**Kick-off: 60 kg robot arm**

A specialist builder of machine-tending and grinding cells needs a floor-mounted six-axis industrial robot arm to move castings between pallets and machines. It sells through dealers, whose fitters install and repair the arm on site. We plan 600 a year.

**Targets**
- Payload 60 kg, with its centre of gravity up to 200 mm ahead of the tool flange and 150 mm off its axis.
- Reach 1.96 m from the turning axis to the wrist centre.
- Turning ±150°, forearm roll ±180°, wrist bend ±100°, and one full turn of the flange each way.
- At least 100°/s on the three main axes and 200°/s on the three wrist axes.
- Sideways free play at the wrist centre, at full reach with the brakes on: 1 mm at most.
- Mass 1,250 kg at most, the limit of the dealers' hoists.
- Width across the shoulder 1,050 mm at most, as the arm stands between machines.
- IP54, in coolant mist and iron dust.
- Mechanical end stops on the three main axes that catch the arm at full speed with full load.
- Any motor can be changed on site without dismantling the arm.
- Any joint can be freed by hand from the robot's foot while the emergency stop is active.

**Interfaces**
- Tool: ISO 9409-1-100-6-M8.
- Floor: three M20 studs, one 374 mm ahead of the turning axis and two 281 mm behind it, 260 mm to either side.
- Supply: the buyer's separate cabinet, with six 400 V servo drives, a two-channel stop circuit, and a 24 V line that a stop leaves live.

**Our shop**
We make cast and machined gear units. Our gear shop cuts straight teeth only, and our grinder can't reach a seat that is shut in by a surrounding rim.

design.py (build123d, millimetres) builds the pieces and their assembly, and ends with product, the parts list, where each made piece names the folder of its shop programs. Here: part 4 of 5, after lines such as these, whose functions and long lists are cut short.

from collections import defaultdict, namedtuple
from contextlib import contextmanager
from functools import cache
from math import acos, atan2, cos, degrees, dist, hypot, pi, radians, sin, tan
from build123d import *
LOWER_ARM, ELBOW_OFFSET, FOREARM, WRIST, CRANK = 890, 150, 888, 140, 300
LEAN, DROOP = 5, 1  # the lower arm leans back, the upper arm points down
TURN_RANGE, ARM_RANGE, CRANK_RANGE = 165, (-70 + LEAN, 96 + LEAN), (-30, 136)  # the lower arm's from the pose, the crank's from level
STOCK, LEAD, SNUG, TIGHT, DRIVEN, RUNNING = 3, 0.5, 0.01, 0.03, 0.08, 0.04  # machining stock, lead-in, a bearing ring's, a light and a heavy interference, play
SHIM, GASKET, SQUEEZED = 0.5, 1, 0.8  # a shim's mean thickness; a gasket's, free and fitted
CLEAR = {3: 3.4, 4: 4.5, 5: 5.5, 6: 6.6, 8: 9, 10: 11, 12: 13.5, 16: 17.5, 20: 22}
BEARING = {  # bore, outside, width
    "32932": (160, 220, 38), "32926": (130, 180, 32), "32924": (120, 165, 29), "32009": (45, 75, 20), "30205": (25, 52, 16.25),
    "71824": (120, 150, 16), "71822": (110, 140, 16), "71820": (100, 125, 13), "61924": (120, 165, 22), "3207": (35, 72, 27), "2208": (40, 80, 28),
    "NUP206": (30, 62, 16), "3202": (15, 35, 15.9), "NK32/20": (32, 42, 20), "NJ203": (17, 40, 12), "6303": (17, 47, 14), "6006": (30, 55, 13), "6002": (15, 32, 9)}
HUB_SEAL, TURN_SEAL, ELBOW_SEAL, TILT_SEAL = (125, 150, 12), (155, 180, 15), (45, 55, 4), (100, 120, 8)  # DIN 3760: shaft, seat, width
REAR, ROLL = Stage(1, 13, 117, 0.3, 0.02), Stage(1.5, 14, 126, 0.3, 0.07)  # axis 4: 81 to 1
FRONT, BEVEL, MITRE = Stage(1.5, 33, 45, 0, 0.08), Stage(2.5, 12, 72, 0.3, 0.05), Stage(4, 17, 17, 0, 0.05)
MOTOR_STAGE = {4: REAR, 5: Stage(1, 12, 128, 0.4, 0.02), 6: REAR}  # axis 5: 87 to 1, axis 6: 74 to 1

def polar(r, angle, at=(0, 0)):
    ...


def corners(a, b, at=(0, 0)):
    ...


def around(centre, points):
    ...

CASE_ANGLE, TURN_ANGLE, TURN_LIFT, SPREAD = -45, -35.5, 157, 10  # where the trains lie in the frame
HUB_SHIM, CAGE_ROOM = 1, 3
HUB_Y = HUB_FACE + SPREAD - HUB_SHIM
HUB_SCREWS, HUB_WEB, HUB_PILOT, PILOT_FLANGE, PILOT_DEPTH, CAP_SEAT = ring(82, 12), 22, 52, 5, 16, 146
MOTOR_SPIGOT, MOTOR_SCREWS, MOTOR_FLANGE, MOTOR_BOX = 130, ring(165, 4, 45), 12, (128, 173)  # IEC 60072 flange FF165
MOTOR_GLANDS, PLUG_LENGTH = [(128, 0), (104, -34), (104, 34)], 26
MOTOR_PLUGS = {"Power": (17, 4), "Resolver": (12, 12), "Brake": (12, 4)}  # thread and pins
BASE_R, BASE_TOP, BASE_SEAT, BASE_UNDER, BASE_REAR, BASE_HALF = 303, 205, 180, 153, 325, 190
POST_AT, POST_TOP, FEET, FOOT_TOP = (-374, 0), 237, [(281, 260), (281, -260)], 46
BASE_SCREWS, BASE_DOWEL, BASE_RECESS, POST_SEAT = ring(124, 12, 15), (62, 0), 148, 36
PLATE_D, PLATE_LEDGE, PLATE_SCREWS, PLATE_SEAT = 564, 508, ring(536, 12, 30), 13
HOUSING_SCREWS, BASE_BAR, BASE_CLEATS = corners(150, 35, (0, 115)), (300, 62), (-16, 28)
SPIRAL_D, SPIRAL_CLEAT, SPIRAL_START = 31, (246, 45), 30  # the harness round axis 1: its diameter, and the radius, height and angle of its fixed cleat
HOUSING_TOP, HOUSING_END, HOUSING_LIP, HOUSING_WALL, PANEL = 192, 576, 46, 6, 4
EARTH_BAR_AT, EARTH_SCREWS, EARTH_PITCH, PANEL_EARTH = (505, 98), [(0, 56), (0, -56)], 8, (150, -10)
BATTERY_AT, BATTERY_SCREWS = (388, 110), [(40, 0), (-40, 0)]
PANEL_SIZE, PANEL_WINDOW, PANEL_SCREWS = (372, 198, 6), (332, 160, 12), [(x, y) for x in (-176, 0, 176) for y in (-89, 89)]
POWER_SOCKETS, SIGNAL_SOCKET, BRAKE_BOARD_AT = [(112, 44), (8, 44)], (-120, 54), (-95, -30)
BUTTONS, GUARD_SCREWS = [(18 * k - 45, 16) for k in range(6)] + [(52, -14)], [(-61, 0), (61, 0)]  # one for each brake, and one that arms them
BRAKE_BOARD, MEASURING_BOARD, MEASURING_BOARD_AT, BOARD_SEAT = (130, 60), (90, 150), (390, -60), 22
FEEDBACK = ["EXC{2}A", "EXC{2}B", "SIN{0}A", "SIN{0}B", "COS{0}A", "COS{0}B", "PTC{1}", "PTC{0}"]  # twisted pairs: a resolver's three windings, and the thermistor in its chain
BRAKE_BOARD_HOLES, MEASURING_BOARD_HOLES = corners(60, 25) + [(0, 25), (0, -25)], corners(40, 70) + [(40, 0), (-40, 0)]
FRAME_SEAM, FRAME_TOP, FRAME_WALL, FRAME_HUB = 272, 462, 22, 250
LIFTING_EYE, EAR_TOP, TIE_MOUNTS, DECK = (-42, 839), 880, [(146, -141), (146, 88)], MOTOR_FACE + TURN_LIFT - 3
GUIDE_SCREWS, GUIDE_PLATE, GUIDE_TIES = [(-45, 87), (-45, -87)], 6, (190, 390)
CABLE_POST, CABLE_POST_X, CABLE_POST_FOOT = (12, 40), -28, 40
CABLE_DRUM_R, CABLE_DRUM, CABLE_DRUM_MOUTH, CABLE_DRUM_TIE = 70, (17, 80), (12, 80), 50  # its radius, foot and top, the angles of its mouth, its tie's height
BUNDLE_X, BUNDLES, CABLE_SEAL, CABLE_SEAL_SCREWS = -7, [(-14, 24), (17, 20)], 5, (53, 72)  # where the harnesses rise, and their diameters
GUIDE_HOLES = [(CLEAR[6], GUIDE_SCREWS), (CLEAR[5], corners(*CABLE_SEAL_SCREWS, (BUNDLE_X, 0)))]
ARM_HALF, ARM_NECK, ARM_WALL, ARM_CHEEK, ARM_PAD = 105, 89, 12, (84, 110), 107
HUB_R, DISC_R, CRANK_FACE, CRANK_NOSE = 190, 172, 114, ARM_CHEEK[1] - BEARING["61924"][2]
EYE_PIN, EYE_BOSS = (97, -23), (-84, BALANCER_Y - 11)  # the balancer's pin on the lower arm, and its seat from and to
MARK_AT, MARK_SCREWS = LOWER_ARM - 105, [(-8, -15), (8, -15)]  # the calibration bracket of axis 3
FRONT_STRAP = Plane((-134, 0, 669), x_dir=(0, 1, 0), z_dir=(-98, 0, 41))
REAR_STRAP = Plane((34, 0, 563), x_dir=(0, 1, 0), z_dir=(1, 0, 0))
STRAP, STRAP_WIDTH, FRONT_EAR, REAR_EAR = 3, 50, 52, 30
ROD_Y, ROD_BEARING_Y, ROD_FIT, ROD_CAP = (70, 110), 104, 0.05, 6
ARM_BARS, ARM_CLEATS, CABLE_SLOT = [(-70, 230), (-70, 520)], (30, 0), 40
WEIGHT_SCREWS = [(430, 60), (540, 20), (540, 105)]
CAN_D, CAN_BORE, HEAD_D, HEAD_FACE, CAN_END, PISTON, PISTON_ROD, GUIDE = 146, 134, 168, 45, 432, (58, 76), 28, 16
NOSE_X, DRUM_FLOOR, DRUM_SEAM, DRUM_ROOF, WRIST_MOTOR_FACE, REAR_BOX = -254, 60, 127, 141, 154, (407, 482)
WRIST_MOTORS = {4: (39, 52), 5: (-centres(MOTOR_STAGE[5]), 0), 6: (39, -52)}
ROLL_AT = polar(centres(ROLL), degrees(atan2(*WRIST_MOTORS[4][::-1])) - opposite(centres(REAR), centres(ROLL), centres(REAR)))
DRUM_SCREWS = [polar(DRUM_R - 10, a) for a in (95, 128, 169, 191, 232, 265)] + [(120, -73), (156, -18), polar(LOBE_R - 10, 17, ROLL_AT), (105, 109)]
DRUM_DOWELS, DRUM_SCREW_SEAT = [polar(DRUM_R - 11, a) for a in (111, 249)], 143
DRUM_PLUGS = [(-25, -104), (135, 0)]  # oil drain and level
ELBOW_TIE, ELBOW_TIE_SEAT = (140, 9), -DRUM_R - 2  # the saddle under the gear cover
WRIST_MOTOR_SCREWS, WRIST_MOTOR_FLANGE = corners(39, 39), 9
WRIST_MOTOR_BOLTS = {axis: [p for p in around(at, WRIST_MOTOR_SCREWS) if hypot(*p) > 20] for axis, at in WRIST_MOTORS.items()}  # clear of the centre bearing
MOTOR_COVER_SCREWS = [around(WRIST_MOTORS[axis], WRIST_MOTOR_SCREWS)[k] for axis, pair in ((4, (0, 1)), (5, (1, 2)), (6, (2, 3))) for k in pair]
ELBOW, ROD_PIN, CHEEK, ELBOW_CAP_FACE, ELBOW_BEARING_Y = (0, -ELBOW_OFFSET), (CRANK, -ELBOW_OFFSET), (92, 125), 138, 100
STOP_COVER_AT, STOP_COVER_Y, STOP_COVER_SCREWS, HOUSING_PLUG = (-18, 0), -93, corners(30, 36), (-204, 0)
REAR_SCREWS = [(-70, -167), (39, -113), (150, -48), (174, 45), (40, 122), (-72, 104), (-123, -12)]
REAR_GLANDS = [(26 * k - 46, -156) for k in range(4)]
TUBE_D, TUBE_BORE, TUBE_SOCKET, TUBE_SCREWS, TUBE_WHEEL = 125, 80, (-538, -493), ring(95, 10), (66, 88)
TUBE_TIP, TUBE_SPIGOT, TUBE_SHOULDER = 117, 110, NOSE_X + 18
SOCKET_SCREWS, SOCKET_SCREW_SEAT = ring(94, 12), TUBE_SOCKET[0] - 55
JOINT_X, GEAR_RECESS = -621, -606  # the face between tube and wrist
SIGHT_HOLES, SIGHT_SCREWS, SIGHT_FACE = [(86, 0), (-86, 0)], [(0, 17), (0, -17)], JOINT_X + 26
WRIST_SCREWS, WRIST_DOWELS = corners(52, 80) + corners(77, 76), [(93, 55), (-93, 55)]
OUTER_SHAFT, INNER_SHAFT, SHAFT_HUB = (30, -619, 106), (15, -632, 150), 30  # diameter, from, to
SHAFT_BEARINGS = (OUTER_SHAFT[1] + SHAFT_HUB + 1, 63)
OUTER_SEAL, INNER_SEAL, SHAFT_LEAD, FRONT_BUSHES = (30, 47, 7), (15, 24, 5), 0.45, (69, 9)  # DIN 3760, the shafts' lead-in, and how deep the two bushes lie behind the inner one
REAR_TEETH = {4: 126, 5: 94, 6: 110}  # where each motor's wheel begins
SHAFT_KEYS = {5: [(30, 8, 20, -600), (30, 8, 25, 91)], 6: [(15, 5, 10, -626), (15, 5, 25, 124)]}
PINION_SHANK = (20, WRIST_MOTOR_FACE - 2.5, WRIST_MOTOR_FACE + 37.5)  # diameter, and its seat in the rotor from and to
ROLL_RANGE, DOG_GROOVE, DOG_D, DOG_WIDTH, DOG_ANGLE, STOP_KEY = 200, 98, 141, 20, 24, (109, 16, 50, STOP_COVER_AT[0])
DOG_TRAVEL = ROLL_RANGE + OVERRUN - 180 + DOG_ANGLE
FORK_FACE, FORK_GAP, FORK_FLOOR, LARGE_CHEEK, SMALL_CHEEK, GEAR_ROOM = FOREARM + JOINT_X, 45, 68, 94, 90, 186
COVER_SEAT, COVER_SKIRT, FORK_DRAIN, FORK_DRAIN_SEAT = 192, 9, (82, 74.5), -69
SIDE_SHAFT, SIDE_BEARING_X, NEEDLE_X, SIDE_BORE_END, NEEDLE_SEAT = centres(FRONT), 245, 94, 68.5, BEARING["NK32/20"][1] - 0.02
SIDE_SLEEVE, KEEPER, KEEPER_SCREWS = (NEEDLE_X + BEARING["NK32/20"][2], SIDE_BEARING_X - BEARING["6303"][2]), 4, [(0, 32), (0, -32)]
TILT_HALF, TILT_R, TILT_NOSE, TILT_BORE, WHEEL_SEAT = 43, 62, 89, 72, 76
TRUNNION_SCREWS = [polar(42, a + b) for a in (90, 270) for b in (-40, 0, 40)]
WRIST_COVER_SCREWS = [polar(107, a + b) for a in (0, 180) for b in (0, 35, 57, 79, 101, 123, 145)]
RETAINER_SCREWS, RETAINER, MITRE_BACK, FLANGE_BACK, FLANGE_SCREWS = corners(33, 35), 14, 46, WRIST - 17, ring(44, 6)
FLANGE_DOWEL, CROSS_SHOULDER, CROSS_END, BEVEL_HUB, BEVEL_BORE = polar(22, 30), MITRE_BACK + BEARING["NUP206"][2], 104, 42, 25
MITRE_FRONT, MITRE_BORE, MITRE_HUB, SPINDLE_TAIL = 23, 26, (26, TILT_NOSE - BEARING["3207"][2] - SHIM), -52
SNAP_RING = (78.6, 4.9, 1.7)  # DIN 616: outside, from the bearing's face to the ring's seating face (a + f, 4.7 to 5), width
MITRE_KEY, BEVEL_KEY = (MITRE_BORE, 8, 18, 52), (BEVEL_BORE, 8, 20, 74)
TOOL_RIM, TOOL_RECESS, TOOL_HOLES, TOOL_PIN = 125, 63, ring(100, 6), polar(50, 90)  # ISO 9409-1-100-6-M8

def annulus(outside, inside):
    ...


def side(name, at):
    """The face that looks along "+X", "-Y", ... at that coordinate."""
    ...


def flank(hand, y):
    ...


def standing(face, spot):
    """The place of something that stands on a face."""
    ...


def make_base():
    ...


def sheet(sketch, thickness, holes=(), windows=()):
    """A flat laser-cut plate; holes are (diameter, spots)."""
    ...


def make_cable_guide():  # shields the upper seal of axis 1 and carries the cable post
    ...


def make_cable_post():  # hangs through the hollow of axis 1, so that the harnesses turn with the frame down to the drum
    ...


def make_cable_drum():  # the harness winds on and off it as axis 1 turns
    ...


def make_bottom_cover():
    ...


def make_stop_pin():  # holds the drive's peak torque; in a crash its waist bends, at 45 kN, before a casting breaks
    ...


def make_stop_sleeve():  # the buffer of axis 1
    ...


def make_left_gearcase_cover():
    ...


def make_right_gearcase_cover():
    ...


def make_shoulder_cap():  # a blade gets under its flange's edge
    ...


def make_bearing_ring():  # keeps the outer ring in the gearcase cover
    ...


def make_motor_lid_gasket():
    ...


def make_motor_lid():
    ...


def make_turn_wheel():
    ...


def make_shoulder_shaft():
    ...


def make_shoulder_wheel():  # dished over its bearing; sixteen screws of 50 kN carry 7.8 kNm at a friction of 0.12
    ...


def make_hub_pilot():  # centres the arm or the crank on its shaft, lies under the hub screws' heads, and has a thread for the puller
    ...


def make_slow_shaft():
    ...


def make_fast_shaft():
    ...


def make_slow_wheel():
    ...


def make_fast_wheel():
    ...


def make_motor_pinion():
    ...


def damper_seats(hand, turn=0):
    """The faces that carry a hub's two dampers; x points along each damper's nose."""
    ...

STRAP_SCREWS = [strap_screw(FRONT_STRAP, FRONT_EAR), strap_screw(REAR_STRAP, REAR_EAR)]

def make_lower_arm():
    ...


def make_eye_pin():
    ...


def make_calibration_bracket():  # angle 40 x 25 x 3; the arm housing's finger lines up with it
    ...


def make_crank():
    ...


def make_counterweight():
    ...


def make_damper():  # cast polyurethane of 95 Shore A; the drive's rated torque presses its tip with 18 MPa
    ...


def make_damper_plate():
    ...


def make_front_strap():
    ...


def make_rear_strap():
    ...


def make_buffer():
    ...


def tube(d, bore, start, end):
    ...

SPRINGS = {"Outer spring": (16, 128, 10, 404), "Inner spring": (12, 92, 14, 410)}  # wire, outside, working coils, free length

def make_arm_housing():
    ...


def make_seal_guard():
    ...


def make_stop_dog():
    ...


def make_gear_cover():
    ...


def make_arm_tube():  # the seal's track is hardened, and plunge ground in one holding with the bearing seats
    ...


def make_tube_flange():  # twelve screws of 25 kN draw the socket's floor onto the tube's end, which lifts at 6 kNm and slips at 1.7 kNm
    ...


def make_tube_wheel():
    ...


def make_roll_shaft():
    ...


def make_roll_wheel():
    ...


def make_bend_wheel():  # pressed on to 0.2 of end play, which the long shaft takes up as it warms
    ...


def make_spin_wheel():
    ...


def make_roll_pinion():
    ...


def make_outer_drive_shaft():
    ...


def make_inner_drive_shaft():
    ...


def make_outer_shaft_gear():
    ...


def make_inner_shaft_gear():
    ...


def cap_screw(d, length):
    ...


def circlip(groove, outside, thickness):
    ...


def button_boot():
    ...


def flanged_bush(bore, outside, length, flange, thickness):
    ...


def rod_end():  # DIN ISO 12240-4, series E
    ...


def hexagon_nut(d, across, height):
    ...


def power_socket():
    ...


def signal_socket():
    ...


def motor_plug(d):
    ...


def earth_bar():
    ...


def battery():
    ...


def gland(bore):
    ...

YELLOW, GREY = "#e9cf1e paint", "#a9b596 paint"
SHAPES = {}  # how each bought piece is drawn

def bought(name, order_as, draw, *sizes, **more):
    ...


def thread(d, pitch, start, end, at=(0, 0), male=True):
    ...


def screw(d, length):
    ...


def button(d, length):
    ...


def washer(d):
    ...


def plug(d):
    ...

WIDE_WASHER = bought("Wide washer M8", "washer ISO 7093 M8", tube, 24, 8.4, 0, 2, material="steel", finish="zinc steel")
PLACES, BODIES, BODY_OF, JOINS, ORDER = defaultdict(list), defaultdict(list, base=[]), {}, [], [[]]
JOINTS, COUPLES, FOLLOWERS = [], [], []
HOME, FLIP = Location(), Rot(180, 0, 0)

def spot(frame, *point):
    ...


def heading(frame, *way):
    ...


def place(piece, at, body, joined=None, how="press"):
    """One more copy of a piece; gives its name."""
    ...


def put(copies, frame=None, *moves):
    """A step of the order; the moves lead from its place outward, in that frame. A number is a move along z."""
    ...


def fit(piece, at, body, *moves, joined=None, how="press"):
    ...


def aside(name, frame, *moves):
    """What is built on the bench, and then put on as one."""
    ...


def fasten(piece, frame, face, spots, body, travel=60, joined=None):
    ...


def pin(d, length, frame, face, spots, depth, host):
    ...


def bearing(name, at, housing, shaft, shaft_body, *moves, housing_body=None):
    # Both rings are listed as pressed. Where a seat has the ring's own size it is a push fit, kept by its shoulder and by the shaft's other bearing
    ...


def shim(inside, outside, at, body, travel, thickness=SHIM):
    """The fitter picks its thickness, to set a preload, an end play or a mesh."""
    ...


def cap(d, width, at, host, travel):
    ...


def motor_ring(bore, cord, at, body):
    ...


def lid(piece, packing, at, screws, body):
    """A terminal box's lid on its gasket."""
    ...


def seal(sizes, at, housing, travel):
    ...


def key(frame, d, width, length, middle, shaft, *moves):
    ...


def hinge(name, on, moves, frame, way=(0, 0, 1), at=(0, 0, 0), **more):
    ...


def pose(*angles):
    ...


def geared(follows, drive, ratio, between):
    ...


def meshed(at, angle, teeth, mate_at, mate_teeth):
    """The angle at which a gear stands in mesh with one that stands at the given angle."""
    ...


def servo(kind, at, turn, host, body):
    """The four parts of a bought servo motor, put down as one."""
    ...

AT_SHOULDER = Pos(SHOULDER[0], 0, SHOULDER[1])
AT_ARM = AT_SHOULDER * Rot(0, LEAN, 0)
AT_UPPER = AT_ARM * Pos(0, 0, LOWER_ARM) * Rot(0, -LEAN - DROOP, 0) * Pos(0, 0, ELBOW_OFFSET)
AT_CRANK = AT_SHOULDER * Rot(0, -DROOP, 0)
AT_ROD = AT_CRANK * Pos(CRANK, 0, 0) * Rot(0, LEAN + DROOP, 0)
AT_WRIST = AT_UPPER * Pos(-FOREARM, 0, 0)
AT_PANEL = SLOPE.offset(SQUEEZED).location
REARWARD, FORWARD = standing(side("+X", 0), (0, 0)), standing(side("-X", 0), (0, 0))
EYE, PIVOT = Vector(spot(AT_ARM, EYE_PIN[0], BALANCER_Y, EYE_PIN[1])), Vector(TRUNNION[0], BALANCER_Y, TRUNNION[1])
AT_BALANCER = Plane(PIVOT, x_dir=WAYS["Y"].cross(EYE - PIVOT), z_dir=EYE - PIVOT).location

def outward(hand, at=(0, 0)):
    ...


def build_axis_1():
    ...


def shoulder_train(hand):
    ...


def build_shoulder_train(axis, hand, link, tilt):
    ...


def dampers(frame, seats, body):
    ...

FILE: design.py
def build_lower_arm():
    with aside("lower arm", HOME, (-820, 0, 0)):
        arm = fit("Lower arm", AT_ARM, "lower arm")
        eye, order_as = Pos(EYE - PIVOT) * AT_BALANCER, "rod end bearing SA20 M20x1.5, maintenance-free"
        eye_pin = fit("Eye pin", AT_ARM * outward(1, EYE_PIN), "lower arm", -160, joined=arm)
        with aside("balancer eye", HOME, (0, 40, 0), (250, 0, 0)):
            put([place(bought("Rod end", order_as, rod_end, material="steel", finish="zinc steel", threads=[thread(20, 1.5, -30, -78)]), eye, "piston"),
                 place(bought("Rod end ball", order_as, tube, 29, 20, -8, 8, material="steel", finish="chrome"), Pos(EYE) * outward(1), "lower arm", eye_pin)])
            fit(bought("Lock nut", "thin nut ISO 8675 M20x1.5", hexagon_nut, 20, 30, 10, material="steel", finish="zinc steel", threads=[thread(20, 1.5, 0, 10, male=False)]), AT_BALANCER * Pos(0, 0, 578), "piston", -50)
        put(place(WIDE_WASHER, Pos(EYE) * outward(1) * Pos(0, 0, 8), "lower arm"), HOME, (0, 20, 0), (250, 0, 0))
        fit(screw(8, 16), Pos(EYE) * outward(1) * Pos(0, 0, 10), "lower arm", 190)
        bearing("61924", AT_ARM * outward(1) * Pos(0, 0, CRANK_NOSE), arm, "Crank-1", "crank", 50)
        fit("Crank", AT_CRANK, "crank", (0, 80, 0))
        dampers(AT_ARM, damper_seats(-1, LEAN), "lower arm")
        dampers(AT_CRANK, damper_seats(1), "crank")
        for piece, seat in (("Front strap", FRONT_STRAP), ("Rear strap", REAR_STRAP)):
            band = fit(piece, AT_ARM * seat.location, "lower arm", 120)
            fit("Buffer", AT_ARM * seat.location * Pos(0, 0, STRAP), "lower arm", 40, joined=band, how="glue")
        for hand in (1, -1):
            fasten(WIDE_WASHER, AT_ARM, flank(hand, ARM_PAD + STRAP), STRAP_SCREWS, "lower arm")
            fasten(bought("Strap screw", "ISO4762 M8x16", cap_screw, 8, 16, finish="zinc steel"), AT_ARM, flank(hand, ARM_PAD + STRAP + 2), STRAP_SCREWS, "lower arm")
        fit("Calibration bracket", AT_ARM * Pos(0, -ARM_NECK, MARK_AT) * FLIP, "lower arm", (0, 40, 0))
        fasten(screw(5, 10), AT_ARM, flank(-1, ARM_NECK + 3), around((0, MARK_AT), MARK_SCREWS), "lower arm")
    for hand, frame, link, shaft in ((-1, AT_ARM, "Lower arm-1", "Shoulder shaft-1"), (1, AT_CRANK, "Crank-1", "Shoulder shaft-2")):
        # The shim fills the room that the arm needs to go in. Twelve screws of 70 kN on its friction of 0.4 carry 14 kNm
        grip = bought("Friction shim", f"diamond-coated friction shim 54x118x{HUB_SHIM}, 12 holes on 82", sheet, annulus(118, 54), HUB_SHIM, [(CLEAR[12], HUB_SCREWS)], material="steel", finish="nickel")
        put(place(grip, frame * standing(flank(hand, HUB_Y), (0, 0)), BODY_OF[link]), HOME, (-400, 0, 0))
        fit("Hub pilot", frame * outward(hand) * Pos(0, 0, SPREAD), BODY_OF[link], 200)
        fasten(screw(12, 50), frame, flank(hand, HUB_Y + HUB_SHIM + HUB_WEB + PILOT_FLANGE), HUB_SCREWS, BODY_OF[link], 200)
        cap(110, 12, shoulder_train(hand) * Pos(0, 0, 272), shaft, 60)  # keeps the oil out of the shaft's bore
        fit("Shoulder cap", shoulder_train(hand), "frame", 40, joined="Right gearcase cover-1" if hand > 0 else "Left gearcase cover-1")
    fit("Counterweight", AT_CRANK, "crank", (0, 60, 0))
    fasten(screw(16, 50), AT_CRANK, side("-Y", CRANK_FACE + 17), WEIGHT_SCREWS, "crank", 70)


def build_balancer():
    at = AT_BALANCER
    with aside("balancer", at, -500):
        can = fit("Balancer tube", at, "balancer")
        end = fit("Balancer end", at, "balancer", 40, joined=can, how="weld")
        fit(bought("Guide ring", "flanged bronze bush 28x32x20", flanged_bush, PISTON_ROD, 32, 20, 40, 3, material="bronze"), at * Pos(0, 0, CAN_END + 20), "balancer", 40, joined=end)
        for name in SPRINGS:
            fit(name, at * Pos(0, 0, PISTON[1]), "balancer", -420)
        with aside("piston", at, -560):
            fit("Piston rod", at, "piston", 50, joined=fit("Piston", at, "piston"), how="weld")
            fit(bought("Piston bush", "flanged plain bush 16x18x12", flanged_bush, GUIDE, GUIDE + 2, 12, 24, 1, material="bronze"), at * Pos(0, 0, PISTON[0]) * FLIP, "piston", 30, joined="Piston-1")
        with aside("balancer head", at, -220):
            head = fit("Balancer head", at, "balancer", joined=can, how="weld")
            fit("Guide bar", at, "balancer", 60, joined=head)
            for hand in (1, -1):
                fit(bought("Trunnion bush", "flanged bronze bush 30x34x26", flanged_bush, 30, 34, 26, 42, 2, material="bronze"), at * outward(hand) * Pos(0, 0, 80), "balancer", 50, joined=head)
    for hand in (1, -1):
        fit("Trunnion pin", at * outward(hand), "frame", 90, joined="Frame-1")

def build_wrist():
    at, nose = AT_WRIST, AT_WRIST * FORWARD
    fork = fit("Wrist fork", at, "tube")
    pin(8, 28, at, side("+X", FORK_FACE), WRIST_DOWELS, 18, fork)
    for axis, hand in ((5, -1), (6, 1)):
        line, body, name = at * REARWARD * Pos(hand * SIDE_SHAFT, 0, 0), f"side shaft {axis}", f"Side shaft-{axis - 4}"
        frame = line * Rot(0, 0, SIDE_ANGLE)
        with aside(body, line, 230):
            shaft = fit("Side shaft", frame, body)
            bore, outside, width = BEARING["NK32/20"]
            needles = bought("Needle bearing", "needle roller bearing NK 32/20 without inner ring, 32 x 42 x 20", tube, outside, bore + RUNNING, 0, width, material="steel", finish="steel")
            fit(needles, line * Pos(0, 0, NEEDLE_X), "tube", 200, joined=fork)
            fit("Bearing sleeve", line, "tube", 200)
            shim(17, 24, line * Pos(0, 0, SIDE_SLEEVE[1] - SHIM), body, 60)
            bearing("6303", line * Pos(0, 0, SIDE_SLEEVE[1]), fork, shaft, body, 60)
            key(frame, 16, 5, 16, FORK_FACE + 1, shaft)
        fit("Bearing keeper", line * Pos(0, 0, SIDE_BEARING_X), "tube", 50)
        fasten(screw(6, 16), line, side("+Z", SIDE_BEARING_X + KEEPER), KEEPER_SCREWS, "tube")
        put(place("Side gear", frame * Pos(0, 0, FORK_FACE + 1) * (FLIP if hand > 0 else HOME), body, name), line, 50)
        hinge(body, "tube", body, line, at=(0, 0, 170))
    tilt = fit("Tilt housing", at, "tilt", (-220, 0, 0))
    bearing("NJ203", nose * Pos(0, 0, SPINDLE_TAIL), tilt, "Spindle-1", "flange", 160)
    for hand, trunnion in ((-1, "Drive trunnion-1"), (1, "Idle trunnion-1")):
        seal(TILT_SEAL, at * outward(hand) * Pos(0, 0, FORK_GAP + 1.3), fork, 70)
        shim(117, 125, at * outward(hand) * Pos(0, 0, FORK_FLOOR - 13 - SHIM), "tube", 70)
        bearing("71820", at * outward(hand) * Pos(0, 0, FORK_FLOOR - 13), fork, trunnion, "tilt", 70)
    left, right = at * outward(-1), at * outward(1)
    fit("Drive trunnion", left, "tilt", 80)
    fit("Bevel wheel", left * Pos(0, 0, SIDE_SHAFT), "tilt", 60)
    fasten(screw(8, 55), left, side("+Z", WHEEL_SEAT + 9), TRUNNION_SCREWS, "tilt", 80)
    fit("Large wrist cover", left, "tube", 40)
    fasten(washer(6), left, side("+Z", LARGE_CHEEK + 8), WRIST_COVER_SCREWS, "tube")
    fasten(screw(6, 16), left, side("+Z", LARGE_CHEEK + 9.6), WRIST_COVER_SCREWS, "tube")
    fasten(plug(10), at, side("-Z", FORK_DRAIN_SEAT), [FORK_DRAIN], "tube")
    fasten(plug(10), left, side("+Z", 126), [(0, 56)], "tube")
    with aside("idle trunnion", right, 100):
        trunnion = fit("Idle trunnion", right, "tilt")
        with aside("cross shaft", right, -100):
            shaft = fit("Cross shaft", right, "cross shaft")
            bearing("NUP206", right * Pos(0, 0, MITRE_BACK), trunnion, shaft, "cross shaft", 70)
            shim(BEVEL_BORE, 36, right * Pos(0, 0, CROSS_SHOULDER), "cross shaft", 50)
            key(right, *BEVEL_KEY, shaft)
    fasten(screw(8, 40), right, side("+Z", WHEEL_SEAT - 9), TRUNNION_SCREWS, "tilt", 80)
    fit("Bevel wheel", right * Pos(0, 0, SIDE_SHAFT), "spin bevel", 60)
    fit(bought("Spacer ring", "steel spacer 22.2x28x7", tube, 28, 22.2, 0, 7, material="steel"), right * Pos(0, 0, WHEEL_SEAT + 9), "cross shaft", 40)
    with aside("small cover", right, 40):
        bearing("NJ203", right * Pos(0, 0, CROSS_END - 12), fit("Small wrist cover", right, "tube", joined=fork), shaft, "cross shaft", -40)
    shim(72, 79, nose * Pos(0, 0, TILT_NOSE - SNAP_RING[1] - SHIM), "tilt", 40)  # brings the bearing's face flush with the nose
    with aside("spindle", nose, 190):
        spindle = fit("Spindle", nose, "flange")
        with aside("seal plate", nose, -180):
            seal((55, 68, 8), nose * Pos(0, 0, TILT_NOSE + RETAINER) * FLIP, fit("Seal plate", nose * Pos(0, 0, TILT_NOSE), "tilt"), -30)
        bearing("3207", nose * Pos(0, 0, TILT_NOSE - 27), tilt, spindle, "flange", -160)
        shim(MITRE_BORE, 44, nose * Pos(0, 0, MITRE_HUB[1]), "flange", -130)
        key(nose, *MITRE_KEY, spindle)
        fit("Mitre gear", nose, "flange", -110, joined=spindle)
        fit(bought("Circlip", f"retaining ring for shafts DIN 471, {MITRE_BORE} x 1.2", circlip, 24.9, 31, 1.2, material="spring steel", finish="blackened steel"), nose * Pos(0, 0, MITRE_HUB[0] - 1.2), "flange", -100, joined=spindle, how="snap")
    fasten(screw(6, 20), nose, side("+Z", TILT_NOSE + RETAINER - 6), RETAINER_SCREWS, "tilt")
    pin(6, 12, nose, side("+Z", FLANGE_BACK), [FLANGE_DOWEL], 8, spindle)
    flange = fit("Tool flange", nose, "flange", 40)
    fasten(screw(6, 16), nose, side("+Z", FLANGE_BACK + 4), FLANGE_SCREWS, "flange")
    cap(TOOL_RECESS, 9, nose * Pos(0, 0, FLANGE_BACK + 4), flange, 30)  # shuts the recess until a tool is fitted
    hinge("cross shaft", "tilt", "cross shaft", right, at=(0, 0, 50))
    # The second bevel wheel is pressed and keyed on the cross shaft. It meshes in the fork while the shaft runs in the tilt housing,
    # so it stands as a body with a hinge of its own, and the fit as a loop
    hinge("spin bevel", "tube", "spin bevel", right, at=(0, 0, 70))
    LOOPS.append({"between": ["cross shaft", "spin bevel"], "at": spot(right, BEVEL_BORE / 2, 0, 76), "axis": heading(right, 0, 0, 1)})


SIDE_ANGLE = 180 / BEVEL.pinion


def flute_screws(length, face, spots):
    """The screws of a wrist motor's flange come in sideways, by the flutes of its housing."""
    for y, z in spots:
        copy = place(screw(6, length), AT_UPPER * standing(face, (y, z)), "upper arm")
        put(copy, AT_UPPER, tuple(face.out * 30), (0, 0, 250 * z / abs(z)) if abs(z) > 20 else (0, 250, 0))


def build_upper_arm():
    at = AT_UPPER * REARWARD
    housing = fit("Arm housing", AT_UPPER, "upper arm")
    bearing("71824", at * Pos(0, 0, TUBE_SHOULDER), housing, "Arm tube-1", "tube", -60)
    seal((TUBE_D, 150, 12), at * Pos(0, 0, NOSE_X + 5.5), housing, -40)
    fit("Seal guard", at, "upper arm", -30, joined=housing)
    shim(131, 140, at * Pos(0, 0, DRUM_FLOOR - 16 - SHIM), "upper arm", 110)
    bearing("71822", at * Pos(0, 0, DRUM_FLOOR - 16), housing, "Arm tube-1", "tube", 110)
    bearing("3202", at * Pos(*ROLL_AT, DRUM_FLOOR) * FLIP, housing, "Roll shaft-1", "roll shaft", -100)
    with aside("tube", at, -350):
        flange = fit("Tube flange", AT_UPPER, "tube", (-70, 0, 0), joined=fit("Arm tube", at, "tube"))
        fasten(screw(8, 70), at, side("-Z", SOCKET_SCREW_SEAT), SOCKET_SCREWS, "tube", 120)
        seal(OUTER_SEAL, at * Pos(0, 0, SHAFT_BEARINGS[0] + BEARING["6006"][2] + OUTER_SEAL[2] + 1) * FLIP, flange, 70)
        bearing("6006", at * Pos(0, 0, SHAFT_BEARINGS[0]), flange, "Outer drive shaft-1", "outer shaft", -70)
        lug = key(at, *STOP_KEY, "Arm tube-1")
    dog = put(place("Stop dog", at * Pos(0, 0, STOP_KEY[3] - DOG_WIDTH / 2) * Rot(0, 0, DOG_TRAVEL), "stop dog"), at, (-80, 0, 0))
    ORDER[-1][-1]["turn"] = {"at": spot(at, 0, 0, 0), "axis": heading(at, 0, 0, 1), "angle": -DOG_TRAVEL}  # it goes in by the hatch, and slides down to its lower stop
    hinge("stop dog", "upper arm", "stop dog", at, at=(0, 0, STOP_KEY[3]), range=[-2 * DOG_TRAVEL, 0])
    FOLLOWERS.append({"joint": "stop dog", "between": [dog, lug], "toward": 1})
    wheel = fit("Tube wheel", at, "tube", 100, joined="Arm tube-1")
    seal(OUTER_SEAL, at * Pos(0, 0, SHAFT_BEARINGS[1] - OUTER_SEAL[2] - 1), wheel, 90)
    bearing("6006", at * Pos(0, 0, SHAFT_BEARINGS[1]), wheel, "Outer drive shaft-1", "outer shaft", 80)
    fasten(screw(8, 35), at, side("+Z", TUBE_WHEEL[1] - 9), TUBE_SCREWS, "tube", 100)
    wheels = {}
    for axis, kind, (d, start, end), hand in ((5, "Outer", OUTER_SHAFT, -1), (6, "Inner", INNER_SHAFT, 1)):
        angle, body = meshed((hand * SIDE_SHAFT, 0), SIDE_ANGLE, FRONT.wheel, (0, 0), FRONT.pinion), f"{kind.lower()} shaft"
        frame, wheel = at * Rot(0, 0, angle), "Bend wheel" if axis == 5 else "Spin wheel"
        with aside(body, at, -800):
            shaft = fit(f"{kind} drive shaft", frame, body)
            key(frame, *SHAFT_KEYS[axis][0], shaft)
            fit(f"{kind} shaft gear", frame, body, -40, joined=shaft)
            if axis == 5:
                shim(d, 38, at * Pos(0, 0, start + SHAFT_HUB), body, 720, 1)
                fit(bought("Shaft bush", "flanged plain bush 15x17x12", flanged_bush, 15, 17, 12, 23, 1, material="bronze"), at * Pos(0, 0, end), body, 30, joined=shaft)
                for depth in FRONT_BUSHES:  # the pair holds the inner shaft's overhung gear square, and the room between them is packed with grease
                    fit(bought("Front bush", "plain bush 15x17x12", tube, 17, 15 + RUNNING, 0, 12, material="bronze"), at * Pos(0, 0, start + depth), body, -31 - depth, joined=shaft)
                seal(INNER_SEAL, at * Pos(0, 0, start + INNER_SEAL[2] + 0.5) * FLIP, shaft, 30)  # keeps the wrist's oil and the gear drum's apart
            else:
                fit(bought("Thrust washer", "bronze thrust washer 15x29x1", tube, 29, 15.2, 0, 1, material="bronze"), at * Pos(0, 0, start + 11), body, 800)
        if axis == 5:
            shim(d, 38, at * Pos(0, 0, SHAFT_BEARINGS[1] + BEARING["6006"][2]), body, 80, 1)
        key(frame, *SHAFT_KEYS[axis][1], shaft, (5, 0, 0), 70)
        wheels[axis] = ((0, 0), angle, fit(wheel, frame, wheel.lower(), 80))
        hinge(body, "tube", body, at, at=(0, 0, -250))
        # The wheel is pressed and keyed on its shaft. It meshes in the arm housing while the shaft runs in the tube, so it has a hinge and a loop too
        hinge(wheel.lower(), "upper arm", wheel.lower(), at, at=(0, 0, REAR_TEETH[axis] + 6))
        LOOPS.append({"between": [body, wheel.lower()], "at": spot(frame, d / 2, 0, SHAFT_KEYS[axis][1][3]), "axis": heading(at, 0, 0, 1)})
        geared(body, f"side shaft {axis}", -FRONT.wheel / FRONT.pinion, [f"{kind} shaft gear-1", f"Side gear-{axis - 4}"])
    angle = meshed((0, 0), 0, ROLL.wheel, ROLL_AT, ROLL.pinion)
    frame = at * Pos(*ROLL_AT) * Rot(0, 0, angle)
    with aside("roll shaft", at, 110):
        shaft = fit("Roll shaft", frame, "roll shaft")
        key(frame, 16, 5, 16, 130, shaft)
        wheels[4] = (ROLL_AT, angle, fit("Roll wheel", frame, "roll shaft", 50, joined=shaft))
    hinge("roll shaft", "upper arm", "roll shaft", frame, at=(0, 0, 100))
    geared("roll shaft", "axis 4", ROLL.wheel / ROLL.pinion, [shaft, "Tube wheel-1"])
    pin(8, 20, at, side("+Z", DRUM_SEAM), DRUM_DOWELS, 12, housing)
    with aside("gear cover", at, 60):
        cover = fit("Gear cover", AT_UPPER, "upper arm")
        bearing("6002", at * Pos(*ROLL_AT, DRUM_ROOF), cover, shaft, "roll shaft", -40)
        bearing("6002", at * Pos(0, 0, DRUM_ROOF), cover, "Inner drive shaft-1", "inner shaft", -40)
    fasten(screw(8, 30), at, side("+Z", DRUM_SCREW_SEAT), DRUM_SCREWS, "upper arm")
    fasten(plug(10), at, side("+Z", WRIST_MOTOR_FACE), DRUM_PLUGS, "upper arm")
    fasten("Tie mount", AT_UPPER, side("-Z", ELBOW_TIE_SEAT), [ELBOW_TIE], "upper arm")
    fasten(button(5, 10), AT_UPPER, side("-Z", ELBOW_TIE_SEAT - 2.5), [ELBOW_TIE], "upper arm")
    for axis, kind in ((4, "Roll"), (5, "Bend"), (6, "Spin")):
        (centre, angle, wheel), body, stage = wheels[axis], f"motor {axis}", MOTOR_STAGE[axis]
        angle, seat = meshed(centre, angle, stage.wheel, WRIST_MOTORS[axis], stage.pinion), at * Pos(*WRIST_MOTORS[axis], WRIST_MOTOR_FACE)
        frame = at * Pos(*WRIST_MOTORS[axis]) * Rot(0, 0, angle)
        motor_ring(32, 2, seat * Pos(0, 0, -3.25), "upper arm")
        with aside(body, at, 90):
            unit = servo("Wrist", seat, angle, "upper arm", body)
            with aside(f"pinion {axis}", at, -60):
                key(frame, PINION_SHANK[0], 5, 16, PINION_SHANK[2] - 12, fit(f"{kind} pinion", frame, body, joined=unit[1]))  # chilled, so that the motor's bearings take no force
        flute_screws(16, side("+X", WRIST_MOTOR_FACE + WRIST_MOTOR_FLANGE), WRIST_MOTOR_BOLTS[axis])
        hinge(body, "upper arm", body, seat, at=(0, 0, 100))
        geared(body, BODY_OF[wheel], -stage.wheel / stage.pinion, [f"{kind} pinion-1", wheel])
    fit("Motor cover", AT_UPPER, "upper arm", (60, 0, 0))
    flute_screws(20, side("-X", REAR_BOX[0] - WRIST_MOTOR_FLANGE), MOTOR_COVER_SCREWS)
    fasten(bought("Cable gland", "GLAND M16", gland, 8.1, finish=YELLOW), AT_UPPER, side("-X", REAR_BOX[0] + 1), REAR_GLANDS, "upper arm")  # metal EMC glands, which grip the screens
    hatch = AT_UPPER * standing(side("-Y", STOP_COVER_Y), STOP_COVER_AT)
    fit("Stop cover", hatch, "upper arm", 60)
    fasten(screw(6, 16), hatch, side("+Z", 8), STOP_COVER_SCREWS, "upper arm")
    fasten(plug(10), AT_UPPER, side("-Y", STOP_COVER_Y), [HOUSING_PLUG], "upper arm")


def build_elbow():
    for k, hand in enumerate((1, -1), 1):
        at = AT_UPPER * outward(hand, ELBOW)
        shim(28, 40, at * Pos(0, 0, ARM_NECK - 41), "lower arm", 110, 2)
        seal(ELBOW_SEAL, at * Pos(0, 0, ELBOW_BEARING_Y - 6), "Arm housing-1", 60)
        bearing("32009", at * Pos(0, 0, ELBOW_BEARING_Y), "Arm housing-1", f"Elbow shaft-{k}", "lower arm", 60)  # packed with grease between seal and cap
        fit("Elbow shaft", at, "lower arm", 110, joined="Lower arm-1")
        fit(screw(12, 80), at * Pos(0, 0, 113), "lower arm", 130)
        fit("Elbow cap", at, "upper arm", 30, joined="Arm housing-1")
    ends = [(AT_ROD * standing(side("-Y", ROD_BEARING_Y), (0, z)), link) for z, link in ((0, "Crank-1"), (LOWER_ARM, "Arm housing-1"))]
    with aside("tie rod", HOME, (0, -36, 0), (20, 0, -10), (0, -650, 0)):
        rod = fit("Tie rod", AT_ROD, "tie rod")
        for at, link in ends:
            bearing("2208", at, rod, link, BODY_OF[link], 50)
    for at, link in ends:
        fit("Rod cap", at * Pos(0, 0, BEARING["2208"][2]), BODY_OF[link], 40)
        fit(screw(10, 25), at * Pos(0, 0, BEARING["2208"][2] + ROD_CAP), BODY_OF[link], 50)


def build_connectors():
    fit("Connector housing", HOME, "base", (80, 0, 0))
    fasten(screw(8, 25), HOME, side("+X", BASE_REAR + 10), HOUSING_SCREWS, "base", 280)
    board = Pos(*MEASURING_BOARD_AT, BOARD_SEAT)
    fit("Measuring board", board, "base", 90, (350, 0, 0))
    put([place(screw(3, 8), board * Pos(*at, 1.6), "base") for at in MEASURING_BOARD_HOLES], board, 90, (350, 0, 0))
    pack = Pos(*BATTERY_AT, BOARD_SEAT)
    fit(bought("Battery", "lithium battery pack 10.8 V 17 Ah in a case with lugs, with its lead", battery, grams=340, material="PA6", finish="black plastic"), pack, "base", 70, (350, 0, 0))
    put([place(button(5, 10), pack * Pos(*at, 3), "base") for at in BATTERY_SCREWS], pack, 70, (350, 0, 0))
    bar = Pos(*EARTH_BAR_AT, BOARD_SEAT)
    fit(bought("Earth bar", "brass earth terminal bar, 12 ways of 6 mm2", earth_bar, material="brass", finish="nickel"), bar, "base", 150)
    fasten(bought("Earth screw", "ISO4762 M5x20", cap_screw, 5, 20, finish="zinc steel"), bar, side("+Z", 10), EARTH_SCREWS, "base", 150)
    for socket_at, (use, (d, pins)) in zip(MOTOR_GLANDS, MOTOR_PLUGS.items()):
        piece = bought(f"{use} plug", f"keyed circular plug M{d}, {pins} pins", motor_plug, d, material="zinc", finish=YELLOW, threads=[thread(d, 1, 0, 9, male=False)])
        for seat in PLACES["Main motor"]:
            fit(piece, seat * Pos(*socket_at, MOTOR_BOX[0]) * FLIP, "frame", 15, (70, 0, 0))
    deck = FRAME_TOP + GUIDE_PLATE
    for half in (Pos(BUNDLE_X, 0, deck), Pos(BUNDLE_X, 0, deck + CABLE_SEAL) * Rot(0, 180, 0)):
        fit("Cable seal", half, "frame", (60, 0, 0))
    fasten(bought("Wide washer M5", "washer ISO 7093 M5", tube, 15, 5.3, 0, 1, material="steel", finish="zinc steel"), HOME, side("+Z", deck + CABLE_SEAL), GUIDE_HOLES[1][1], "frame", 25)
    fasten(button(5, 16), HOME, side("+Z", deck + CABLE_SEAL + 1), GUIDE_HOLES[1][1], "frame", 25)
    at, top = AT_PANEL, side("+Z", PANEL)
    fit("Panel gasket", at * Pos(0, 0, -(SQUEEZED + GASKET) / 2), "base", 40)
    with aside("connector panel", at, 80):
        panel = fit("Connector panel", at, "base")
        fasten(bought("Standoff", "STANDOFF M3x12", tube, 4.2, 3, 0, 12), at, side("-Z", PANEL), around(BRAKE_BOARD_AT, BRAKE_BOARD_HOLES), "base", -30, panel)
        board = at * Pos(*BRAKE_BOARD_AT, PANEL - 12 - 1.6)
        fit("Brake release board", board, "base", -40)
        fasten(screw(3, 8), board, side("-Z", 0), BRAKE_BOARD_HOLES, "base")
        boot = bought("Button boot", "self-adhesive push-button boot 13x3", button_boot, material="rubber NBR", finish="black rubber")
        put([place(boot, at * Pos(*p, PANEL), "base", panel, "glue") for p in around(BRAKE_BOARD_AT, BUTTONS)], at, 20)
        fit("Button guard", at * Pos(*BRAKE_BOARD_AT, PANEL), "base", 20)
        fasten(screw(4, 10), at, side("+Z", PANEL + 6), around(BRAKE_BOARD_AT, GUARD_SCREWS), "base")
        fasten(bought("Bonding screw", "ISO4762 M4x5", cap_screw, 4, 5, finish="zinc steel"), at, side("-Z", -1), [PANEL_EARTH], "base")
        fasten(bought("Power socket", "heavy-duty bulkhead connector size 10 B with its seal, 18 pins + PE, 500 V 16 A", power_socket, grams=150, material="aluminium", finish="dark grey paint"), at, top, POWER_SOCKETS, "base")
        fasten(screw(4, 8), at, side("+Z", PANEL + 4), [p for centre in POWER_SOCKETS for p in corners(41.5, 16, centre)], "base")
        fasten(bought("Signal socket", "M23 panel connector with its seal, 12 pins", signal_socket, grams=50, material="brass", finish="nickel", threads=[thread(20, 1.5, 0, -14)]), at, top, [SIGNAL_SOCKET], "base")
        fasten("Lock nut", at, side("-Z", 0), [SIGNAL_SOCKET], "base")
    fasten(screw(5, 12), at, top, PANEL_SCREWS, "base")
    fit("Bottom gasket", Pos(0, 0, PLATE_SEAT - (SQUEEZED + GASKET) / 2), "base", -60)
    fit("Bottom plate", Pos(0, 0, PLATE_SEAT - SQUEEZED - 3), "base", -60)
    fasten(button(6, 12), HOME, side("-Z", PLATE_SEAT - SQUEEZED - 3), PLATE_SCREWS, "base")
    fasten(washer(20), HOME, side("+Z", FOOT_TOP), FEET, "base", 30)
    nut = bought("Anchor nut", "ISO4032 M20", hexagon_nut, 20, 30, 18, finish="zinc steel")
    for spots, seat, length in ((FEET, FOOT_TOP + 3, 78), ([POST_AT], POST_SEAT, 58)):  # the foundation's studs go on into the concrete
        fasten(bought(f"Anchor stud {length}", f"ROD M20x{length}", tube, 20, 0, -length, 0, hosted=True, finish="zinc steel"), HOME, side("+Z", length), spots, "base", 90)
        fasten(nut, HOME, side("+Z", seat), spots, "base")


LOOPS = [{"between": ["tie rod", "upper arm"], "at": spot(AT_ROD, 0, 90, LOWER_ARM), "axis": [0, 1, 0]},
         {"between": ["piston", "lower arm"], "at": list(EYE), "axis": [0, 1, 0]}]
# Ranges are the controller's, less the pose; axis 3 is measured against the lower arm. Axes 2 and 3 together turn the crank, so each has
# its whole range only where the other keeps the crank within its own. Pin, lugs, buffers and dog stop axes 1 to 4 a little beyond these ranges.
ELBOW_POSE = LEAN + DROOP
hinge("axis 1", "base", "frame", HOME, at=(0, 0, 330), range=[-TURN_RANGE, TURN_RANGE], after=pose(None, 0, 0, 0, 0, 0))
hinge("axis 2", "frame", "lower arm", AT_SHOULDER, (0, -1, 0), range=list(ARM_RANGE), after=pose(0, None, 40 - ELBOW_POSE, 0, 0, 0))
hinge("axis 3", "lower arm", "upper arm", AT_ARM, (0, -1, 0), (0, 0, LOWER_ARM), range=[-60 - ELBOW_POSE, 65 - ELBOW_POSE], after=pose(0, 35 + LEAN, None, 0, 0, 0))
hinge("axis 4", "upper arm", "tube", AT_UPPER, (-1, 0, 0), (-100, 0, 0), range=[-ROLL_RANGE, ROLL_RANGE], after=pose(0, 0, 0, None, 0, 0))
hinge("axis 5", "tube", "tilt", AT_WRIST, (0, -1, 0), range=[-120, 120], after=pose(0, 0, 0, 0, None, 0))
hinge("axis 6", "tilt", "flange", AT_WRIST, (-1, 0, 0), (-75, 0, 0), range=[-400, 400], after=pose(0, 0, 0, 0, 0, None))
# These four have no range listed, as their loops lead them: the crank swings 166 degrees, the tie rod 125, the balancer 16, and the piston goes 116
hinge("crank", "frame", "crank", AT_SHOULDER, (0, -1, 0), (0, 200, 0))
hinge("tie rod", "crank", "tie rod", AT_ROD, (0, -1, 0), (0, 90, 0))
hinge("balancer", "frame", "balancer", AT_BALANCER, (0, 1, 0))
JOINTS.append({"name": "piston", "type": "slide", "on": "balancer", "moves": "piston", "at": spot(AT_BALANCER, 0, 0, CAN_END), "axis": heading(AT_BALANCER, 0, 0, 1)})

build_axis_1()
build_shoulder_train(2, -1, "lower arm", LEAN)
build_shoulder_train(3, 1, "crank", -DROOP)
build_lower_arm()
with aside("upper arm", HOME, 250):
    build_upper_arm()
build_elbow()
build_balancer()
with aside("wrist", AT_WRIST, (-80, 0, 0)):
    build_wrist()
for at in SIGHT_HOLES:
    fit("Sight cover", AT_UPPER * standing(side("+X", SIGHT_FACE), at), "tube", 40)
    fasten(screw(5, 16), AT_UPPER, side("+X", SIGHT_FACE + 6), around(at, SIGHT_SCREWS), "tube")
fasten(washer(10), AT_UPPER, side("+X", JOINT_X + 18), WRIST_SCREWS, "tube")
fasten(screw(10, 35), AT_UPPER, side("+X", JOINT_X + 20), WRIST_SCREWS, "tube")  # 41 Nm
build_connectors()
lid("Motor cover lid", "Motor cover gasket", AT_UPPER * standing(side("+X", REAR_BOX[1]), (0, 0)), REAR_SCREWS, "upper arm")
geared("side shaft 5", "axis 5", -BEVEL.wheel / BEVEL.pinion, ["Side shaft-1", "Bevel wheel-1"])
geared("cross shaft", "axis 6", -1, ["Cross shaft-1", "Mitre gear-1"])
geared("side shaft 6", "spin bevel", -BEVEL.wheel / BEVEL.pinion, ["Side shaft-2", "Bevel wheel-2"])


def copies(piece, shape=None):
    shape = shape or SHAPES[piece][0](*SHAPES[piece][1:])
    return [at * shape for at in PLACES[piece]]


# ================================================================ Wiring
# The controller's cabinet holds the six drives, the 24 V supplies and the two-channel stop circuit, whose contactors cut motors and brakes.
# Motor rails, 3 x 400 V: Power socket-1 feeds motors 1 to 3 (8 A each, 4x1.5), Power socket-2 motors 4 to 6 (3 A each, 6x0.75).
# Brake rail RELEASE, 24 V 3.5 A: through the stop contactors and Power socket-1 to the brake release board, and by its diodes to the brakes (0.75 A by 2x0.5, 0.42 A in the 6x0.75).
# A second 24 V, which the stop circuit leaves on, feeds only the board's push buttons.
# Earth: the leading PE contact of each power socket goes to the earth bar; so do the panel, a core from each motor, and the screens of the motor cables.
# Logic rail, 24 V 0.3 A: Signal socket to the measuring board, which excites and reads the resolvers by screened twisted pairs and loops the thermistors.
# Its battery keeps the revolutions counted while the controller is off. A screen's drain wire is listed as one more core.
def cable_end(on, by, frame, at, out, **more):
    return {"on": on, "by": by, "at": spot(frame, *at), "out": heading(frame, *out), **more}


def hold(frame, at, along, **more):
    return {"at": spot(frame, *at), "along": heading(frame, *along), **more}


def tied(*via, cover="ties"):
    return {"via": list(via), "cover": cover}


def panel_end(socket, by, at, **more):
    return cable_end("Connector panel-1", by, AT_PANEL, (*at, PANEL - 14), (0, 0, -1), drawn=socket, **more)


def earth_end(first, count):
    """A row of the earth bar's terminals, one wire in each."""
    return cable_end("Earth bar-1", "ferrule", Pos(*EARTH_BAR_AT, BOARD_SEAT), (-5, EARTH_PITCH * (first + count / 2 - 7), 5), (-1, 0, 0), row=[0, 1, 0], pitch=EARTH_PITCH)


def feedback_nets(axis):
    return [net.format(axis, axis - 1, (axis + 2) // 3) for net in FEEDBACK]


def feedback_cores(nets):
    colours = ["white", "brown", "green", "yellow", "grey", "pink", "blue", "red"]
    return [[net, str(k), str(k), "black" if net == "SCREEN" else colours[(k - 1) % 8], 0.05] for k, net in enumerate([*nets, "SCREEN"], 1)]


def phase_cores(axis, first, amps):
    return [[net, str(first + k), str(k), colour, amps * (net != "PE")] for k, (net, colour) in enumerate(zip((f"U{axis}", f"V{axis}", f"W{axis}", "PE"), ("brown", "black", "grey", "green-yellow")), 1)]


WRIST_FEEDBACK = [net for axis in WRIST_MOTORS for net in feedback_nets(axis)[:6]] + ["PTC3", "PTC6"]

def main_branch():
    y = BUNDLES[0][0]
    ends = {"supply": panel_end("Power socket-1", "heavy-duty", POWER_SOCKETS[0], amps=16), "brake supply": {"board": "Brake release board-1", "ref": "J1"},
            "brakes": {"board": "Brake release board-1", "ref": "J2", "keyed": "red housing"}, "foot": hold(HOME, (BASE_BAR[0] + 60, BASE_CLEATS[0], BASE_BAR[1] + 40), (1, 0, 0.3), by="strip"),
            "earth": earth_end(7, 6), "panel": cable_end("Bonding screw-1", "ring M4", AT_PANEL, (*PANEL_EARTH, 0), (-1, 0, 0), row=heading(AT_PANEL, 0, 0, -1))}
    holds = {"base": hold(HOME, (BASE_BAR[0] - 18, BASE_CLEATS[0], BASE_BAR[1] + 20), (1, 0, 0), tie="Base-1"),
             "crown": hold(HOME, (BUNDLE_X, y, FRAME_TOP + 19), (0, 0, 1)),
             "left": hold(HOME, (*TIE_MOUNTS[0], DECK + 19), (0, 1, 0), tie="Tie mount-1"),
             "right": hold(HOME, (*TIE_MOUNTS[1], DECK + 16), (0, 1, 0), tie="Tie mount-2"),
             "fan 1": hold(HOME, (255, -285, 470), (1, 0, 0)),
             "fan 3": hold(HOME, (152, 235, 425), (0, 1, -0.3))}
    runs = [tied("supply", 195, "foot"), ["foot", 83, "base"], tied("earth", 235, "foot"), ["earth", 160, "panel"],
            tied("supply", 345, [430, 40, 105], [460, -120, 50], "brake supply"), tied("brakes", 310, [470, -85, 45], [400, -45, 75], "base"),
            tied("guide", 93, "crown", cover="braid"),
            tied("crown", 285, [20, -26, 520], [85, -58, 505], [135, -92, 462], "left"), tied("crown", 280, [25, -12, 518], [95, 0, 490], [140, 40, 452], "right"),
            tied("left", 232, [150, -230, 455], [190, -278, 465], "fan 1"), tied("right", 155, "fan 3")]
    wires = [[net, f"supply.{12 + k}", f"brake supply.{k}", f"0.75 mm2 {colour}", amps] for k, (net, colour, amps) in enumerate((("+24V", "red", 1.5), ("RELEASE", "white", 3.5), ("0V", "black", 3.5)), 1)]
    wires += [["PE", "supply.PE", "earth.5", "2.5 mm2 green-yellow"], ["PE", "panel.1", "earth.6", "1.5 mm2 green-yellow"]]
    cables = []
    for axis, fan, tail, lengths in ((1, "fan 1", 105, (200, 155, 210)), (2, "left", 135, (285, 295, 270)), (3, "fan 3", 165, (180, 170, 205))):
        ends[f"feedback {axis}"] = {"board": "Measuring board-1", "ref": f"J{axis + 1}", "keyed": "numbered sleeves"}
        runs.append([f"feedback {axis}", tail, "base"])
        power = phase_cores(axis, 4 * axis - 4, 8)
        wires += [[net, f"earth.{axis}" if net == "PE" else f"supply.{core}", f"foot.{core}", f"1.5 mm2 {colour} 600 V", amps] for net, core, _, colour, amps in power]
        lines = [("power", "M17 4", f"Power plug-{axis}", "foot", "4x1.5 screened robot cable, blue", power),
                 ("resolver", "M12 12", f"Resolver plug-{axis}", f"feedback {axis}", "5x2x0.14 screened robot cable", feedback_cores(feedback_nets(axis))),
                 ("brake", "M12 4", f"Brake plug-{axis}", "brakes", "2x0.5 robot cable", [[f"BRAKE{axis}", str(axis), "1", "red", 0.75], ["0V", str(axis + 3), "3", "black", 0.75]])]
        for at, length, (use, by, drawn, source, kind, cores) in zip(MOTOR_GLANDS, lengths, lines):
            ends[f"{use} {axis}"] = cable_end(f"Main motor-{axis}", by, PLACES["Main motor"][axis - 1], (*at, MOTOR_BOX[0] - PLUG_LENGTH), (0, 0, -1), drawn=drawn, keyed="numbered sleeves")
            runs.append([fan, length, f"{use} {axis}"])
            cables.append({"kind": kind, "from": source, "to": f"{use} {axis}", "cores": cores})
    wires.append(["PE", "earth.4", "foot.4", "1.5 mm2 green-yellow"])  # from the clamp round the three screens
    return ends, holds, runs, cables, wires


def wrist_branch():
    y = BUNDLES[1][0]
    ends = {"wrist supply": panel_end("Power socket-2", "heavy-duty", POWER_SOCKETS[1], amps=16, keyed="coding pins"), "wrist brakes": {"board": "Brake release board-1", "ref": "J3", "keyed": "red housing"}, "wrist earth": earth_end(1, 5),
            "feedback": {"board": "Measuring board-1", "ref": "J5"}, "wrist foot": hold(HOME, (BASE_BAR[0] + 30, BASE_CLEATS[1], BASE_BAR[1] + 22), (1, 0, 0), by="strip")}
    holds = {"wrist base": hold(HOME, (BASE_BAR[0] - 18, BASE_CLEATS[1], BASE_BAR[1] + 18), (1, 0, 0), tie="Base-1"),
             **{f"bar {k}": hold(AT_ARM, (x - 18, cleat, z + 18 * (-1) ** k), (0, 0, 1), tie="Lower arm-1") for k, ((x, z), cleat) in enumerate(zip(ARM_BARS, ARM_CLEATS), 1)},
             "elbow": hold(AT_UPPER, (ELBOW_TIE[0], ELBOW_TIE[1] - 7, ELBOW_TIE_SEAT - 19), (1, 0, 0), tie="Tie mount-3")}
    runs = [tied("wrist supply", 200, "wrist foot"), tied("wrist brakes", 250, [460, -30, 45], "wrist foot"), tied("wrist earth", 190, "wrist foot"), ["wrist foot", 49, "wrist base"], ["feedback", 165, "wrist base"],
            tied("guide", 602, [BUNDLE_X, y, FRAME_TOP + 18], [-60, 26, 600], [-220, 26, 760], "bar 1", 332, "bar 2", cover="braid"),
            tied("bar 2", 520, *(spot(AT_ARM, x, 0, z) for x, z in ((-65, 740), (-30, 845), (50, 890))), "elbow", cover="blue sleeve")]
    wires = [["PE", "wrist supply.PE", "wrist earth.5", "2.5 mm2 green-yellow"], ["PE", "wrist earth.4", "wrist foot.4", "1.5 mm2 green-yellow"]]  # the second from the clamp round the three screens
    signals = feedback_cores(WRIST_FEEDBACK)
    cables = [{"kind": "12x2x0.14 screened robot cable", "d": 8.1, "from": "feedback", "to": "head 4", "cores": signals}]
    for k, at in enumerate(REAR_GLANDS, 1):
        holds[f"gland {k}"] = hold(AT_UPPER, (REAR_BOX[0] - 8, *at), (1, 0, 0), by=f"Cable gland-{k}")
        ends[f"head {k}"] = hold(AT_UPPER, (REAR_BOX[0] + 24, *at), (1, 0, 0), by="strip", body="upper arm")
        runs.append(["elbow", round(hypot(REAR_BOX[0] - 6 - ELBOW_TIE[0], 1.2 * at[0])), f"gland {k}", 32, f"head {k}"])
    for k, (axis, (y, z)) in enumerate(WRIST_MOTORS.items()):
        head = f"head {(3, 1, 2)[k]}"
        for use, by, offset, source, lengths in (("power", "Mini-Fit 2x3", -20, head, (275, 215, 145)), ("resolver", "Micro-Fit 2x5", 20, "head 4", (280, 230, 150))):
            ends[f"{use} {axis}"] = cable_end(f"Wrist motor-{k + 1}", by, AT_UPPER, (REAR_BOX[0], y + offset, z), (1, 0, 0), row=heading(AT_UPPER, 0, 0, 1), fitted_in_place=True, keyed="numbered sleeves")
            runs.append(tied(source, lengths[k], f"{use} {axis}"))
        power = phase_cores(axis, 6 * k, 3) + [[f"BRAKE{axis}", str(6 * k + 5), "5", "red", 0.42], ["0V", str(6 * k + 6), "6", "white", 0.42]]
        for (net, core, pin_at, colour, amps), source in zip(power, [f"wrist supply.{4 * k + j}" for j in (1, 2, 3)] + [f"wrist earth.{k + 1}", f"wrist brakes.{k + 1}", f"wrist brakes.{k + 5}"]):
            wires += [[net, source, f"wrist foot.{core}", f"0.75 mm2 {colour} 600 V", amps], [net, f"{head}.{pin_at}", f"power {axis}.{pin_at}", f"0.75 mm2 {colour} 600 V", amps]]
        cables.append({"kind": "6x0.75 screened robot cable, blue", "from": "wrist foot", "to": head, "cores": power})
        wires += [[net, f"head 4.{core}", f"resolver {axis}.{j}", f"0.14 mm2 {colour}", amps] for j, (net, core, _, colour, amps) in enumerate(signals[6 * k:6 * k + 6], 1)]
    chain = ["head 4.19", *(f"resolver {axis}.{j}" for axis in WRIST_MOTORS for j in (7, 8)), "head 4.20"]
    wires += [[f"PTC{3 + k}", *chain[2 * k:2 * k + 2], "0.14 mm2 blue", 0.05] for k in range(4)] + [["SCREEN", "head 4.21", "resolver 6.9", "0.14 mm2 black"]]
    return ends, holds, runs, cables, wires


def motor_harness():
    """Both branches cross axis 1 in one braid, which lies like a clock spring on the greased bottom plate. Its inner end is tied to the drum
    and rises along the post, which turn with the frame, so the turn bends the cables and doesn't twist them."""
    (outer, height), inner, sweep = (SPIRAL_CLEAT[0] - 5.5 - SPIRAL_D / 2, SPIRAL_CLEAT[1]), CABLE_DRUM_R + 1 + SPIRAL_D / 2, 720 - SPIRAL_START
    spiral = [[*polar(inner + (outer - inner) * (left / sweep) ** 1.33, -left), 30] for left in range(sweep - 50, 20, -40)]
    rise = [[*polar(r, angle), z] for r, angle, z in ((inner - 9, 32, CABLE_DRUM_TIE + 6), (60, 62, 66), (25, 85, 102))]
    ends, cables, wires = {}, [], []
    holds = {"wall": hold(Rot(0, 0, SPIRAL_START), (outer, 14, height), (0, 1, 0), tie="Base-1"), "drum": hold(HOME, (inner, 0, CABLE_DRUM_TIE), (0, 1, 0), tie="Cable drum-1"),
             **{name: hold(HOME, (CABLE_POST_X + (CABLE_POST[0] + SPIRAL_D) / 2 + 1, 0, z), (0, 0, 1), tie="Cable post-1") for name, z in zip(("post", "guide"), GUIDE_TIES)}}
    runs = [tied("base", 190, "wall", cover="braid"), tied("wrist base", 155, "wall", cover="braid"),
            tied("wall", 1720, *spiral, "drum", 240, *rise, "post", 200, "guide", cover="braid")]
    for branch in (main_branch(), wrist_branch()):
        ends, holds, runs, cables, wires = ends | branch[0], holds | branch[1], runs + branch[2], cables + branch[3], wires + branch[4]
    return {"name": "Axes 1-6", "after": "Brake plug-3", "ends": ends, "holds": holds, "runs": runs, "cables": cables, "wires": wires}


LINK = ["+24V", "0V", "LINK_A", "LINK_B", "PTC0", "PTC6", "SCREEN"]


def link_harness():
    return {"name": "Serial link", "after": "Brake plug-3", "ends": {"socket": panel_end("Signal socket-1", "M23 12", SIGNAL_SOCKET), "board": {"board": "Measuring board-1", "ref": "J1"}},
            "runs": [["socket", 230, [385, -160, 125], [385, -150, 75], "board"]],
            "cables": [{"kind": "4x2x0.25 screened cable", "from": "socket", "to": "board", "cores": [[*core[:4], 0.3] for core in feedback_cores(LINK[:6])]}]}


def battery_harness():
    ends = {"pack": cable_end("Battery-1", "lead", Pos(*BATTERY_AT, BOARD_SEAT), (33, -35, 18), (1, 0, 0), row=[0, 1, 0]), "board": {"board": "Measuring board-1", "ref": "J6"}}
    return {"name": "Battery lead", "after": "Brake plug-3", "ends": ends, "runs": [tied("pack", 220, [446, 40, 22], [446, -70, 22], "board", cover="twisted")],
            "wires": [["CELLS", "pack.1", "board.1", "AWG22 red", 0.3], ["0V", "pack.2", "board.2", "AWG22 black", 0.3]]}


if __name__ == "__main__":
    assembly = Compound(children=[
        *copies("Base", make_base()),  # Base
        *copies("Slow shaft", make_slow_shaft()),  # Slow shaft
        *copies("Slow wheel", make_slow_wheel()),  # Slow wheel
        *copies("Fast shaft", make_fast_shaft()),  # Fast shaft
        *copies("Fast wheel", make_fast_wheel()),  # Fast wheel
        *copies("Turn wheel", make_turn_wheel()),  # Turn wheel
        *copies("Bottom cover", make_bottom_cover()),  # Bottom cover
        *copies("Stop pin", make_stop_pin()),  # Stop pin
        *copies("Stop sleeve", make_stop_sleeve()),  # Stop sleeve
        *copies("Cable guide", make_cable_guide()),  # Cable guide
        *copies("Cable post", make_cable_post()),  # Cable post
        *copies("Cable drum", make_cable_drum()),  # Cable drum
        *copies("Motor pinion", make_motor_pinion()),  # Motor pinion
        *copies("Motor lid gasket", make_motor_lid_gasket()),  # Motor lid gasket
        *copies("Motor lid", make_motor_lid()),  # Motor lid
        *copies("Shoulder shaft", make_shoulder_shaft()),  # Shoulder shaft
        *copies("Shoulder wheel", make_shoulder_wheel()),  # Shoulder wheel
        *copies("Left gearcase cover", make_left_gearcase_cover()),  # Left gearcase cover
        *copies("Bearing ring", make_bearing_ring()),  # Bearing ring
        *copies("Right gearcase cover", make_right_gearcase_cover()),  # Right gearcase cover
        *copies("Lower arm", make_lower_arm()),  # Lower arm
        *copies("Eye pin", make_eye_pin()),  # Eye pin
        *copies("Crank", make_crank()),  # Crank
        *copies("Damper", make_damper()),  # Damper
        *copies("Damper plate", make_damper_plate()),  # Damper plate
        *copies("Front strap", make_front_strap()),  # Front strap
        *copies("Buffer", make_buffer()),  # Buffer
        *copies("Rear strap", make_rear_strap()),  # Rear strap
        *copies("Calibration bracket", make_calibration_bracket()),  # Calibration bracket
        *copies("Hub pilot", make_hub_pilot()),  # Hub pilot
        *copies("Shoulder cap", make_shoulder_cap()),  # Shoulder cap
        *copies("Counterweight", make_counterweight()),  # Counterweight
        *copies("Arm housing", make_arm_housing()),  # Arm housing
        *copies("Seal guard", make_seal_guard()),  # Seal guard
        *copies("Arm tube", make_arm_tube()),  # Arm tube
        *copies("Tube flange", make_tube_flange()),  # Tube flange
        *copies("Stop dog", make_stop_dog()),  # Stop dog
        *copies("Tube wheel", make_tube_wheel()),  # Tube wheel
        *copies("Outer drive shaft", make_outer_drive_shaft()),  # Outer drive shaft
        *copies("Outer shaft gear", make_outer_shaft_gear()),  # Outer shaft gear
        *copies("Bend wheel", make_bend_wheel()),  # Bend wheel
        *copies("Inner drive shaft", make_inner_drive_shaft()),  # Inner drive shaft
        *copies("Inner shaft gear", make_inner_shaft_gear()),  # Inner shaft gear
        *copies("Spin wheel", make_spin_wheel()),  # Spin wheel
        *copies("Roll shaft", make_roll_shaft()),  # Roll shaft
        *copies("Roll wheel", make_roll_wheel()),  # Roll wheel
        *copies("Gear cover", make_gear_cover()),  # Gear cover
        *copies("Roll pinion", make_roll_pinion()),  # Roll pinion
